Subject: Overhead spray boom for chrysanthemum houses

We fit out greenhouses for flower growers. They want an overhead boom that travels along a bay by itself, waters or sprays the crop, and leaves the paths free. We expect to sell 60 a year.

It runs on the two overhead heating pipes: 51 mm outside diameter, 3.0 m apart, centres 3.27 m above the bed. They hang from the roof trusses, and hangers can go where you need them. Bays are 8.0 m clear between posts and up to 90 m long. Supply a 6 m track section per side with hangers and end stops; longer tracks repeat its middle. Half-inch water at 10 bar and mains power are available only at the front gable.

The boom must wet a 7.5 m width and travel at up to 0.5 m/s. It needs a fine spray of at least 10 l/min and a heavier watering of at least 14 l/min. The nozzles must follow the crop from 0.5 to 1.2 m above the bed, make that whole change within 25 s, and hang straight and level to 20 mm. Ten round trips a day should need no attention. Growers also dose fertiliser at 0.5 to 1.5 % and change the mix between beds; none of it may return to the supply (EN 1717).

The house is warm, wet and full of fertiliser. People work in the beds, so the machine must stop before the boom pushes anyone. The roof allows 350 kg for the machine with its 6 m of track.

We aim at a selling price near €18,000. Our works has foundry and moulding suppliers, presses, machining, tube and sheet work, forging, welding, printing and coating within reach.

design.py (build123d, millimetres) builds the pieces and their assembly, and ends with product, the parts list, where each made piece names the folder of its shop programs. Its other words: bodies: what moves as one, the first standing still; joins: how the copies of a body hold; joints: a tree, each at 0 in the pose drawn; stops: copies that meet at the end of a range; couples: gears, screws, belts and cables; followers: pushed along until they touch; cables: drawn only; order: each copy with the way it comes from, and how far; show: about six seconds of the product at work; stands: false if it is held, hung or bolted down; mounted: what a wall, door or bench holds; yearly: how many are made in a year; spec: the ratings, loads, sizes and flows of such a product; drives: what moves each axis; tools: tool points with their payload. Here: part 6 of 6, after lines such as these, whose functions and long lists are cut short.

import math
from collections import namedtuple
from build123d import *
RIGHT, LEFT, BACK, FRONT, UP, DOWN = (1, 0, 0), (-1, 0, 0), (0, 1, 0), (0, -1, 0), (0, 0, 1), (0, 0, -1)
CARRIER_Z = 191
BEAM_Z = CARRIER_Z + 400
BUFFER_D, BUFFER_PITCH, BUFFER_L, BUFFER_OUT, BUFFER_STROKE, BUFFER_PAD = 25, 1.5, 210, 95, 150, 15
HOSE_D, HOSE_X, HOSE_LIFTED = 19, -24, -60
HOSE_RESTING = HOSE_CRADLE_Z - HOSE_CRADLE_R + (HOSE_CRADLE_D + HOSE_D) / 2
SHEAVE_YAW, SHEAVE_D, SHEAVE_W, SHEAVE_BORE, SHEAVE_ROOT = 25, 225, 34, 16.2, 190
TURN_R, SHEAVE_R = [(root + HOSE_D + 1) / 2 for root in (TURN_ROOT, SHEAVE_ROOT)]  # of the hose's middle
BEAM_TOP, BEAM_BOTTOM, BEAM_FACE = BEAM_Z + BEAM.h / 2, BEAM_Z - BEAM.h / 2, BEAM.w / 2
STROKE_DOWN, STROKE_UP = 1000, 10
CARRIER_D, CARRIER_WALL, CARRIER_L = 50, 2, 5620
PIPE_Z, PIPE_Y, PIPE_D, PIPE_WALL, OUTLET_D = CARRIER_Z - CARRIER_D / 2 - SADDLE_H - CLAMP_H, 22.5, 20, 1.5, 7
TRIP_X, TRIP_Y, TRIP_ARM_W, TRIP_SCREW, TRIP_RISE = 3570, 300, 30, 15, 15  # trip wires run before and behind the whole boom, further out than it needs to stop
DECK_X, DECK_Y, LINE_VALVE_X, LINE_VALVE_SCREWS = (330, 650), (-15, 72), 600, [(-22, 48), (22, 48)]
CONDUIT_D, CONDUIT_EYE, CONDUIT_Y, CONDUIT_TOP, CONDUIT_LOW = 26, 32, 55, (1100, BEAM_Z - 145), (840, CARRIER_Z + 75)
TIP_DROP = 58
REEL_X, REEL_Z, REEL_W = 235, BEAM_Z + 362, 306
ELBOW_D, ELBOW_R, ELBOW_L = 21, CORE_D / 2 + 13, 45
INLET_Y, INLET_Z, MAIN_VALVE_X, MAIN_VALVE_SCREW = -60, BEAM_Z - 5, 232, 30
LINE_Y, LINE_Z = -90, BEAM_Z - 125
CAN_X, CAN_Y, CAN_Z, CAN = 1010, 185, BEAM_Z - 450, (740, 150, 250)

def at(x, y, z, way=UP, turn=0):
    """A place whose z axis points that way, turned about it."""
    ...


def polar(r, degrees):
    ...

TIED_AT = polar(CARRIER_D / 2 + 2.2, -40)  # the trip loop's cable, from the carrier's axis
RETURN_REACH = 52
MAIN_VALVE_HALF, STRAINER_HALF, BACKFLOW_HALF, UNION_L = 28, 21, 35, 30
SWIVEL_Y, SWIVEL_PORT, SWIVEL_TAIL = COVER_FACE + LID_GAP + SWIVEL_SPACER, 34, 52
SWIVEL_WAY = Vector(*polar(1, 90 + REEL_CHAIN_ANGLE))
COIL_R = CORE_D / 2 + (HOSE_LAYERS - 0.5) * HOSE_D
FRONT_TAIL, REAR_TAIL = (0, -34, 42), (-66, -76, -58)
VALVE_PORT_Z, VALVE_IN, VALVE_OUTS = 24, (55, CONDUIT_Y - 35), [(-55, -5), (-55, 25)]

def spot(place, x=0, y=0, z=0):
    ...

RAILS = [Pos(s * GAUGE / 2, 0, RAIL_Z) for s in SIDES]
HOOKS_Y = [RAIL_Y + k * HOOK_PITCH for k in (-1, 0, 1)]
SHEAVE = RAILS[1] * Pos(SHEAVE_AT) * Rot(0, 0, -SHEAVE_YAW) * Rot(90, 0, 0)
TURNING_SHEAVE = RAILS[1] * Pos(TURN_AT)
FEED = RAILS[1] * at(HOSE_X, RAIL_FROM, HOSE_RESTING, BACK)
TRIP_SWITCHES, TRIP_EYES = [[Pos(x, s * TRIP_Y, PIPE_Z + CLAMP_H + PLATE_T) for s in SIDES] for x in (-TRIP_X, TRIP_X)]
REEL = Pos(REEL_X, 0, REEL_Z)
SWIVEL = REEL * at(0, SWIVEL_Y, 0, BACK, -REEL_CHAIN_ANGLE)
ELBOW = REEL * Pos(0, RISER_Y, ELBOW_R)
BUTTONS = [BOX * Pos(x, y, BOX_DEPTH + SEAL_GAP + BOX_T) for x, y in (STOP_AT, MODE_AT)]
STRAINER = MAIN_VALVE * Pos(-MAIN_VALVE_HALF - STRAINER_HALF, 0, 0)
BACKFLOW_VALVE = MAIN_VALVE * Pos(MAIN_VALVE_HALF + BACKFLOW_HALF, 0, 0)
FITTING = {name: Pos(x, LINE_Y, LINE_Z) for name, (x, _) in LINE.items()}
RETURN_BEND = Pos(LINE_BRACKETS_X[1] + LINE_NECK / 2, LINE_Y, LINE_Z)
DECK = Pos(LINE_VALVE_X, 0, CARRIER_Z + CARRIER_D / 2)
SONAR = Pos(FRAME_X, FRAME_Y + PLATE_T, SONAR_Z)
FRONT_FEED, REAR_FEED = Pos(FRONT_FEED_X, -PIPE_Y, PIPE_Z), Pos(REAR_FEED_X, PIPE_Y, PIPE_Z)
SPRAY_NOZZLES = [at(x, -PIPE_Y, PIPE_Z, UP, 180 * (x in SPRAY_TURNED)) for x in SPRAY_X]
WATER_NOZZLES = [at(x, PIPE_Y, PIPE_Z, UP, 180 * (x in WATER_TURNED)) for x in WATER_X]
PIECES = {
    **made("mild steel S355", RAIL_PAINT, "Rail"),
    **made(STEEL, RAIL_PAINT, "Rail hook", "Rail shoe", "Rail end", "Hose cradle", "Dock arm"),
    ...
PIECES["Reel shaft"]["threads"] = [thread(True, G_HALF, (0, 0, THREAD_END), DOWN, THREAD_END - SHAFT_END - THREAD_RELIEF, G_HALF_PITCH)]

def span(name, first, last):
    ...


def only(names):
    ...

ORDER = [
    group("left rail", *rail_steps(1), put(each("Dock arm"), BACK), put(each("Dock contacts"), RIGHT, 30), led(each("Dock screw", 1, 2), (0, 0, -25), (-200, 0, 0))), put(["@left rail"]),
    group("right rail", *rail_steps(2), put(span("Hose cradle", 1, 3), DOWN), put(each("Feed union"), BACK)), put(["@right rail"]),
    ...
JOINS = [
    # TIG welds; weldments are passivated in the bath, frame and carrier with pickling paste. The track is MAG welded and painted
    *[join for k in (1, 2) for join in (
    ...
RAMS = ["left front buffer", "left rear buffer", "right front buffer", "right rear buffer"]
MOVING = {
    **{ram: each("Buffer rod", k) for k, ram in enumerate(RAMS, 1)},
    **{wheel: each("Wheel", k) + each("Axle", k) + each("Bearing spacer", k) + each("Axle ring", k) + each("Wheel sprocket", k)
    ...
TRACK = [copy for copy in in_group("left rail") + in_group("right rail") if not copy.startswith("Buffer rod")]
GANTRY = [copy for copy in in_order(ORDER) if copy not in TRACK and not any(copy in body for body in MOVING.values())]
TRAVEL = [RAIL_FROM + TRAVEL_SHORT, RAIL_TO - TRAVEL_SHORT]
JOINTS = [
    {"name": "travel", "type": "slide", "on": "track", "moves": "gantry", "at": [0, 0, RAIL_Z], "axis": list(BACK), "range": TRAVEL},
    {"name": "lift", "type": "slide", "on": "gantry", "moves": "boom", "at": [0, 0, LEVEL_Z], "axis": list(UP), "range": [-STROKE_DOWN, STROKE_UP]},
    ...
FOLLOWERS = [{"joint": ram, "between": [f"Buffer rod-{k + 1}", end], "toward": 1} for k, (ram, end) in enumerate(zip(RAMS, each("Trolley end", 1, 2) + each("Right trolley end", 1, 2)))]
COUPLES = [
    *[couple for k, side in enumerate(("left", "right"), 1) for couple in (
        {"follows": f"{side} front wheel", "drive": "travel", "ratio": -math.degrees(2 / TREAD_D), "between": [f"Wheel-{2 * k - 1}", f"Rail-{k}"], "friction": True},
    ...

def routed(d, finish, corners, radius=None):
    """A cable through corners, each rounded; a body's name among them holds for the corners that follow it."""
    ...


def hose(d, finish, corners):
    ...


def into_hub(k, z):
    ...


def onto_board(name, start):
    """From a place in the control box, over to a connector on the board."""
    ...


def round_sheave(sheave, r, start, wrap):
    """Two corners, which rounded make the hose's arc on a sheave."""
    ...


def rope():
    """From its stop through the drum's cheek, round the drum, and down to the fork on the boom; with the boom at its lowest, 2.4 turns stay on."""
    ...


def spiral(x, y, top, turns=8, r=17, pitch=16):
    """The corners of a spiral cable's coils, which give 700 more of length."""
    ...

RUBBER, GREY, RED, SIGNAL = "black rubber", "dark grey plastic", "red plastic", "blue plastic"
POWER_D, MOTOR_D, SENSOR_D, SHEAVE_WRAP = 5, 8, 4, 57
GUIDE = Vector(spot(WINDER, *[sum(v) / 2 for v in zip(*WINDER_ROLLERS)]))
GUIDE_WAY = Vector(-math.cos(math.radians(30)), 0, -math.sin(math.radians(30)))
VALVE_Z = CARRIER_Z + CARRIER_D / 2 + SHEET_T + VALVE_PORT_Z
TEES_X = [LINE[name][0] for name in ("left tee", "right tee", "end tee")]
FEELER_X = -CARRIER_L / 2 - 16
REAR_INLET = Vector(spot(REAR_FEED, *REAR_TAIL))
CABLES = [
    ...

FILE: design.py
    *[routed(3, SIGNAL, [spot(button, 0, 0, -42), *onto_board(name, spot(button, 0, 0, -56))]) for button, name in zip(BUTTONS, ("stop", "mode"))],
    routed(SENSOR_D + 1, RUBBER, [*into_hub(7, BEAM_BOTTOM - 30)[::-1], *spiral(107, 112, BEAM_Z - 125), (102, 105, BEAM_Z - 300), "boom", (95, 120, CARRIER_Z - 110), (245, 120, CARRIER_Z - 280), (385, 150, CARRIER_Z - 150), (450, 150, CARRIER_Z + 90), (540, 70, CARRIER_Z + 100), spot(DECK, -30, 25, 75), spot(DECK, -28, 18, 75)], 150),
    routed(SENSOR_D, RUBBER, ["boom", spot(SONAR, 20, 30, 12), spot(SONAR, 20, 30, 120), spot(DECK, -70, 10, 60), spot(DECK, -30, 10, 60)]),
    routed(SENSOR_D, RUBBER, ["boom", spot(DECK, -30, 10, 48), spot(DECK, -60, 10, 48), spot(DECK, -130, 46, 40), spot(DECK, -280, 46, 12), *[(x, TIED_AT[0], CARRIER_Z + TIED_AT[1]) for x in (280, -CARRIER_L / 2 - 8)],
                              (FEELER_X, 20, CARRIER_Z), (FEELER_X, 7, CARRIER_Z)]),
    routed(SENSOR_D, RUBBER, ["boom", (FEELER_X, 0, CARRIER_Z - 7), (FEELER_X, 0, PIPE_Z + 7), (70 - TRIP_X, 0, PIPE_Z + 7), (25 - TRIP_X, 12, PIPE_Z + 34), *[spot(TRIP_SWITCHES[1], 0, y, 6) for y in (-240, -21)]]),
    routed(SENSOR_D, RUBBER, ["boom", spot(TRIP_SWITCHES[1], -12, -21, 6), spot(TRIP_SWITCHES[0], -12, 21, 6)]),
    *[routed(2, "stainless steel", ["boom", spot(switch, 45, 0, TRIP_RISE), spot(eye, 0, 0, TRIP_RISE)]) for switch, eye in zip(TRIP_SWITCHES, TRIP_EYES)],

    rope(),
    hose(HOSE_D, RUBBER, ["track", spot(FEED, 0, 0, UNION_L), spot(RAILS[1], HOSE_X, HOOKS_Y[0] + 300, HOSE_RESTING), "gantry", spot(TURNING_SHEAVE, TURN_R, -200), *round_sheave(TURNING_SHEAVE, TURN_R, 0, 90 - SHEAVE_YAW),
                          *round_sheave(SHEAVE, SHEAVE_R, 90, SHEAVE_WRAP), spot(SHEAVE, *(Vector(polar(SHEAVE_R, 90 + SHEAVE_WRAP)) + Vector(polar(200, 180 + SHEAVE_WRAP)))),
                          GUIDE - GUIDE_WAY * 90, GUIDE + GUIDE_WAY * 120, spot(REEL * at(0, 0, 0, FRONT), *polar(COIL_R + HOSE_D, -62))]),
    hose(HOSE_D, RUBBER, [spot(SWIVEL, *(SWIVEL_WAY * SWIVEL_TAIL + (0, 0, SWIVEL_PORT))), (REEL_X, SWIVEL_Y + SWIVEL_PORT, BEAM_Z + 180), (60, 310, BEAM_Z + 10), (-110, 190, BEAM_Z + 25), (-70, 50, BEAM_Z + 72), (30, -45, BEAM_Z + 68), (70, INLET_Y, INLET_Z), spot(STRAINER, -STRAINER_HALF - 30)]),
    hose(HOSE_D, RUBBER, [spot(BACKFLOW_VALVE, BACKFLOW_HALF + UNION_L), (430, INLET_Y, INLET_Z), (640, -48, BEAM_Z - 70), (900, -38, BEAM_Z - 85), (1280, -10, BEAM_Z - 175), (1480, LINE_Y + RETURN_REACH, LINE_Z), spot(RETURN_BEND, -25, RETURN_REACH)]),
    hose(CONDUIT_D, RUBBER, [(TEES_X[2], LINE_Y + 50, LINE_Z), (TEES_X[2], CONDUIT_Y, LINE_Z), (900, CONDUIT_Y, LINE_Z), (1020, CONDUIT_Y, CONDUIT_TOP[1]), (1400, CONDUIT_Y, CONDUIT_TOP[1]), (1655, CONDUIT_Y, BEAM_Z - 160), "boom", (1655, CONDUIT_Y, CARRIER_Z + 45),
                             (1000, CONDUIT_Y, CONDUIT_LOW[1]), (780, CONDUIT_Y, CONDUIT_LOW[1]), (700, VALVE_IN[1], VALVE_Z), (LINE_VALVE_X + VALVE_IN[0], VALVE_IN[1], VALVE_Z)]),

    routed(16, "grey plastic", ["boom", (LINE_VALVE_X + VALVE_OUTS[0][0], VALVE_OUTS[0][1], VALVE_Z), (440, VALVE_OUTS[0][1], VALVE_Z), spot(FRONT_FEED, *FRONT_TAIL[:2], VALVE_Z - PIPE_Z), spot(FRONT_FEED, *FRONT_TAIL)]),
    hose(HOSE_D, RUBBER, ["boom", (LINE_VALVE_X + VALVE_OUTS[1][0], VALVE_OUTS[1][1], VALVE_Z), (240, VALVE_OUTS[1][1], VALVE_Z - 8), (110, -28, CARRIER_Z + 42), (20, -44, CARRIER_Z - 10), (-130, -44, CARRIER_Z - 2), (-350, -48, CARRIER_Z + 62),
                          (-455, REAR_INLET.Y, CARRIER_Z + 10), (-445, REAR_INLET.Y, REAR_INLET.Z), REAR_INLET]),
    hose(16, "#6f6630 plastic", [(TEES_X[0], LINE_Y, LINE_Z - 50), (TEES_X[0], LINE_Y, CARRIER_Z + 130), (TEES_X[0] - 5, LINE_Y + 35, CARRIER_Z + 10), (TEES_X[0] + 130, LINE_Y + 45, CARRIER_Z + 5), (TEES_X[1] - 150, LINE_Y + 45, CARRIER_Z + 5),
                                 (TEES_X[1] - 20, LINE_Y + 35, CARRIER_Z + 10), (TEES_X[1], LINE_Y, CARRIER_Z + 130), (TEES_X[1], LINE_Y, LINE_Z - 50)]),
    hose(HOSE_D, RUBBER, [(TEES_X[2], LINE_Y, LINE_Z - 50), (TEES_X[2], LINE_Y, BEAM_Z - 220), (TEES_X[2] + 30, LINE_Y, CARRIER_Z + 100), (TEES_X[2] + 28, LINE_Y, CARRIER_Z + 35)]),
    hose(8, "#c9a227 plastic", [spot(FITTING["doser"], 0, 0, -222), spot(FITTING["doser"], 0, 0, -290), (1170, LINE_Y, CARRIER_Z - 25), (1075, -70, CARRIER_Z + 60), (1075, 0, BEAM_Z - 260), (CAN_X + 55, 100, BEAM_Z - 230), (CAN_X + 55, 100, BEAM_Z - 140),
                                (CAN_X + 55, CAN_Y, BEAM_Z - 140), (CAN_X + 55, CAN_Y, CAN_Z + 20)]),
]
product = {
    "name": "Greenhouse spray boom gantry",
    "yearly": 60,
    "pieces": PIECES,
    "bodies": {"track": TRACK, "gantry": GANTRY, **MOVING},
    "joins": JOINS,
    "joints": JOINTS,
    "couples": COUPLES,
    "followers": FOLLOWERS,
    "stops": [{"joint": "travel", "at": TRAVEL[0], "between": ["Trolley end-1", "Buffer rod-1"]}, {"joint": "travel", "at": TRAVEL[1], "between": ["Trolley end-2", "Buffer rod-2"]},
              {"joint": "lift", "at": -STROKE_DOWN, "between": ["Rod cap-1", "Guide bush-1"]}, {"joint": "lift", "at": STROKE_UP, "between": ["Rope buffer-1", "Hoist housing-1"]},
              *[{"joint": ram, "at": end, "between": [f"Buffer rod-{k}", f"Buffer-{k}"]} for k, ram in enumerate(RAMS, 1) for end in (-BUFFER_STROKE, 0)]],
    "drives": [
        # 0.57 Nm x 25 x 0.7 = 10 Nm on each side's 80 mm treads, at 120 rpm; the wheels slip at 700 N
        # the drivers ramp at 0.5 m/s2 (128 N) and the brakes give 400 N; a wheel would lift onto its keeper at 570 N
        {"joint": "travel", "by": ["Travel gearbox-1", "Travel output-1"], "rated": 500, "peak": 700, "speed": 500, "brake": True},
        # 0.64 Nm x 216 x 0.7 = 96 Nm, of which the gear bears 60 for good and 100 for a moment, on a rope circle of 124 mm at 8.3 rpm
        # the boom weighs 400 N wet; the driver cuts out at 550 N, at which a boom that is caught is not yet bent
        {"joint": "lift", "by": ["Hoist motor-1", "Hoist output-1"], "rated": 950, "peak": 1500, "speed": 54, "brake": True},
        # 0.95 Nm x 20 x 0.7 x 2 = 26 Nm at 37.5 rpm; the board sets the driver's current: 8 A winding in, and 3.1 A paying out, when the worm runs backward
        # at 0.57, so that the hose pulls 110 to 160 N either way; it starts the reel off with the travel, and checks by the encoder that the two keep step
        {"joint": "reel", "by": ["Reel gearbox-1", "Reel output-1"], "rated": 26, "peak": 50, "speed": 225, "brake": True}],
    # the load is the water in the pipes
    "tools": [{"on": "Carrier-1", "at": [0, 0, PIPE_Z], "payload_kg": 5}],
    "cables": CABLES,
    "order": ORDER,
    "show": [{"move": {"lift": -600}, "seconds": 1.5}, {"move": {"travel": 1800, "reel": -430}, "seconds": 2}, {"move": {"travel": -1000, "reel": 240}, "seconds": 2},
             {"move": {"travel": 0, "reel": 0, "lift": 0}, "seconds": 1.5}],
    # it hangs from the roof trusses by its rail hooks
    "stands": False,
    "mounted": span("Rail hook", 1, 6),
    "spec": {"grams": 280000, "volts": 24, "watts": 700,
             "loads": [{"in": copy, "bar": 10} for copy in only("Front left pipe, Rear left pipe, Riser")],
             "flows": [{"of": "water", "bar": 10, "in": spot(ELBOW, 3 - ELBOW_L), "out": spot(SWIVEL, *(SWIVEL_WAY * (SWIVEL_TAIL - 3) + (0, 0, SWIVEL_PORT))), "bore": 10},
                       {"of": "water", "bar": 5, "in": spot(RETURN_BEND, -22, RETURN_REACH), "out": spot(FITTING["end tee"], 0, 47), "bore": 10},
                       {"of": "water", "bar": 3, "in": spot(FRONT_FEED, *FRONT_TAIL[:2], FRONT_TAIL[2] - 3), "out": spot(SPRAY_NOZZLES[7], 0, 0, -TIP_DROP - 12), "bore": 6},
                       {"of": "water", "bar": 3, "in": spot(REAR_FEED, REAR_TAIL[0] + 3, *REAR_TAIL[1:]), "out": spot(WATER_NOZZLES[4], 0, 0, -TIP_DROP - 12), "bore": 6}]},
}
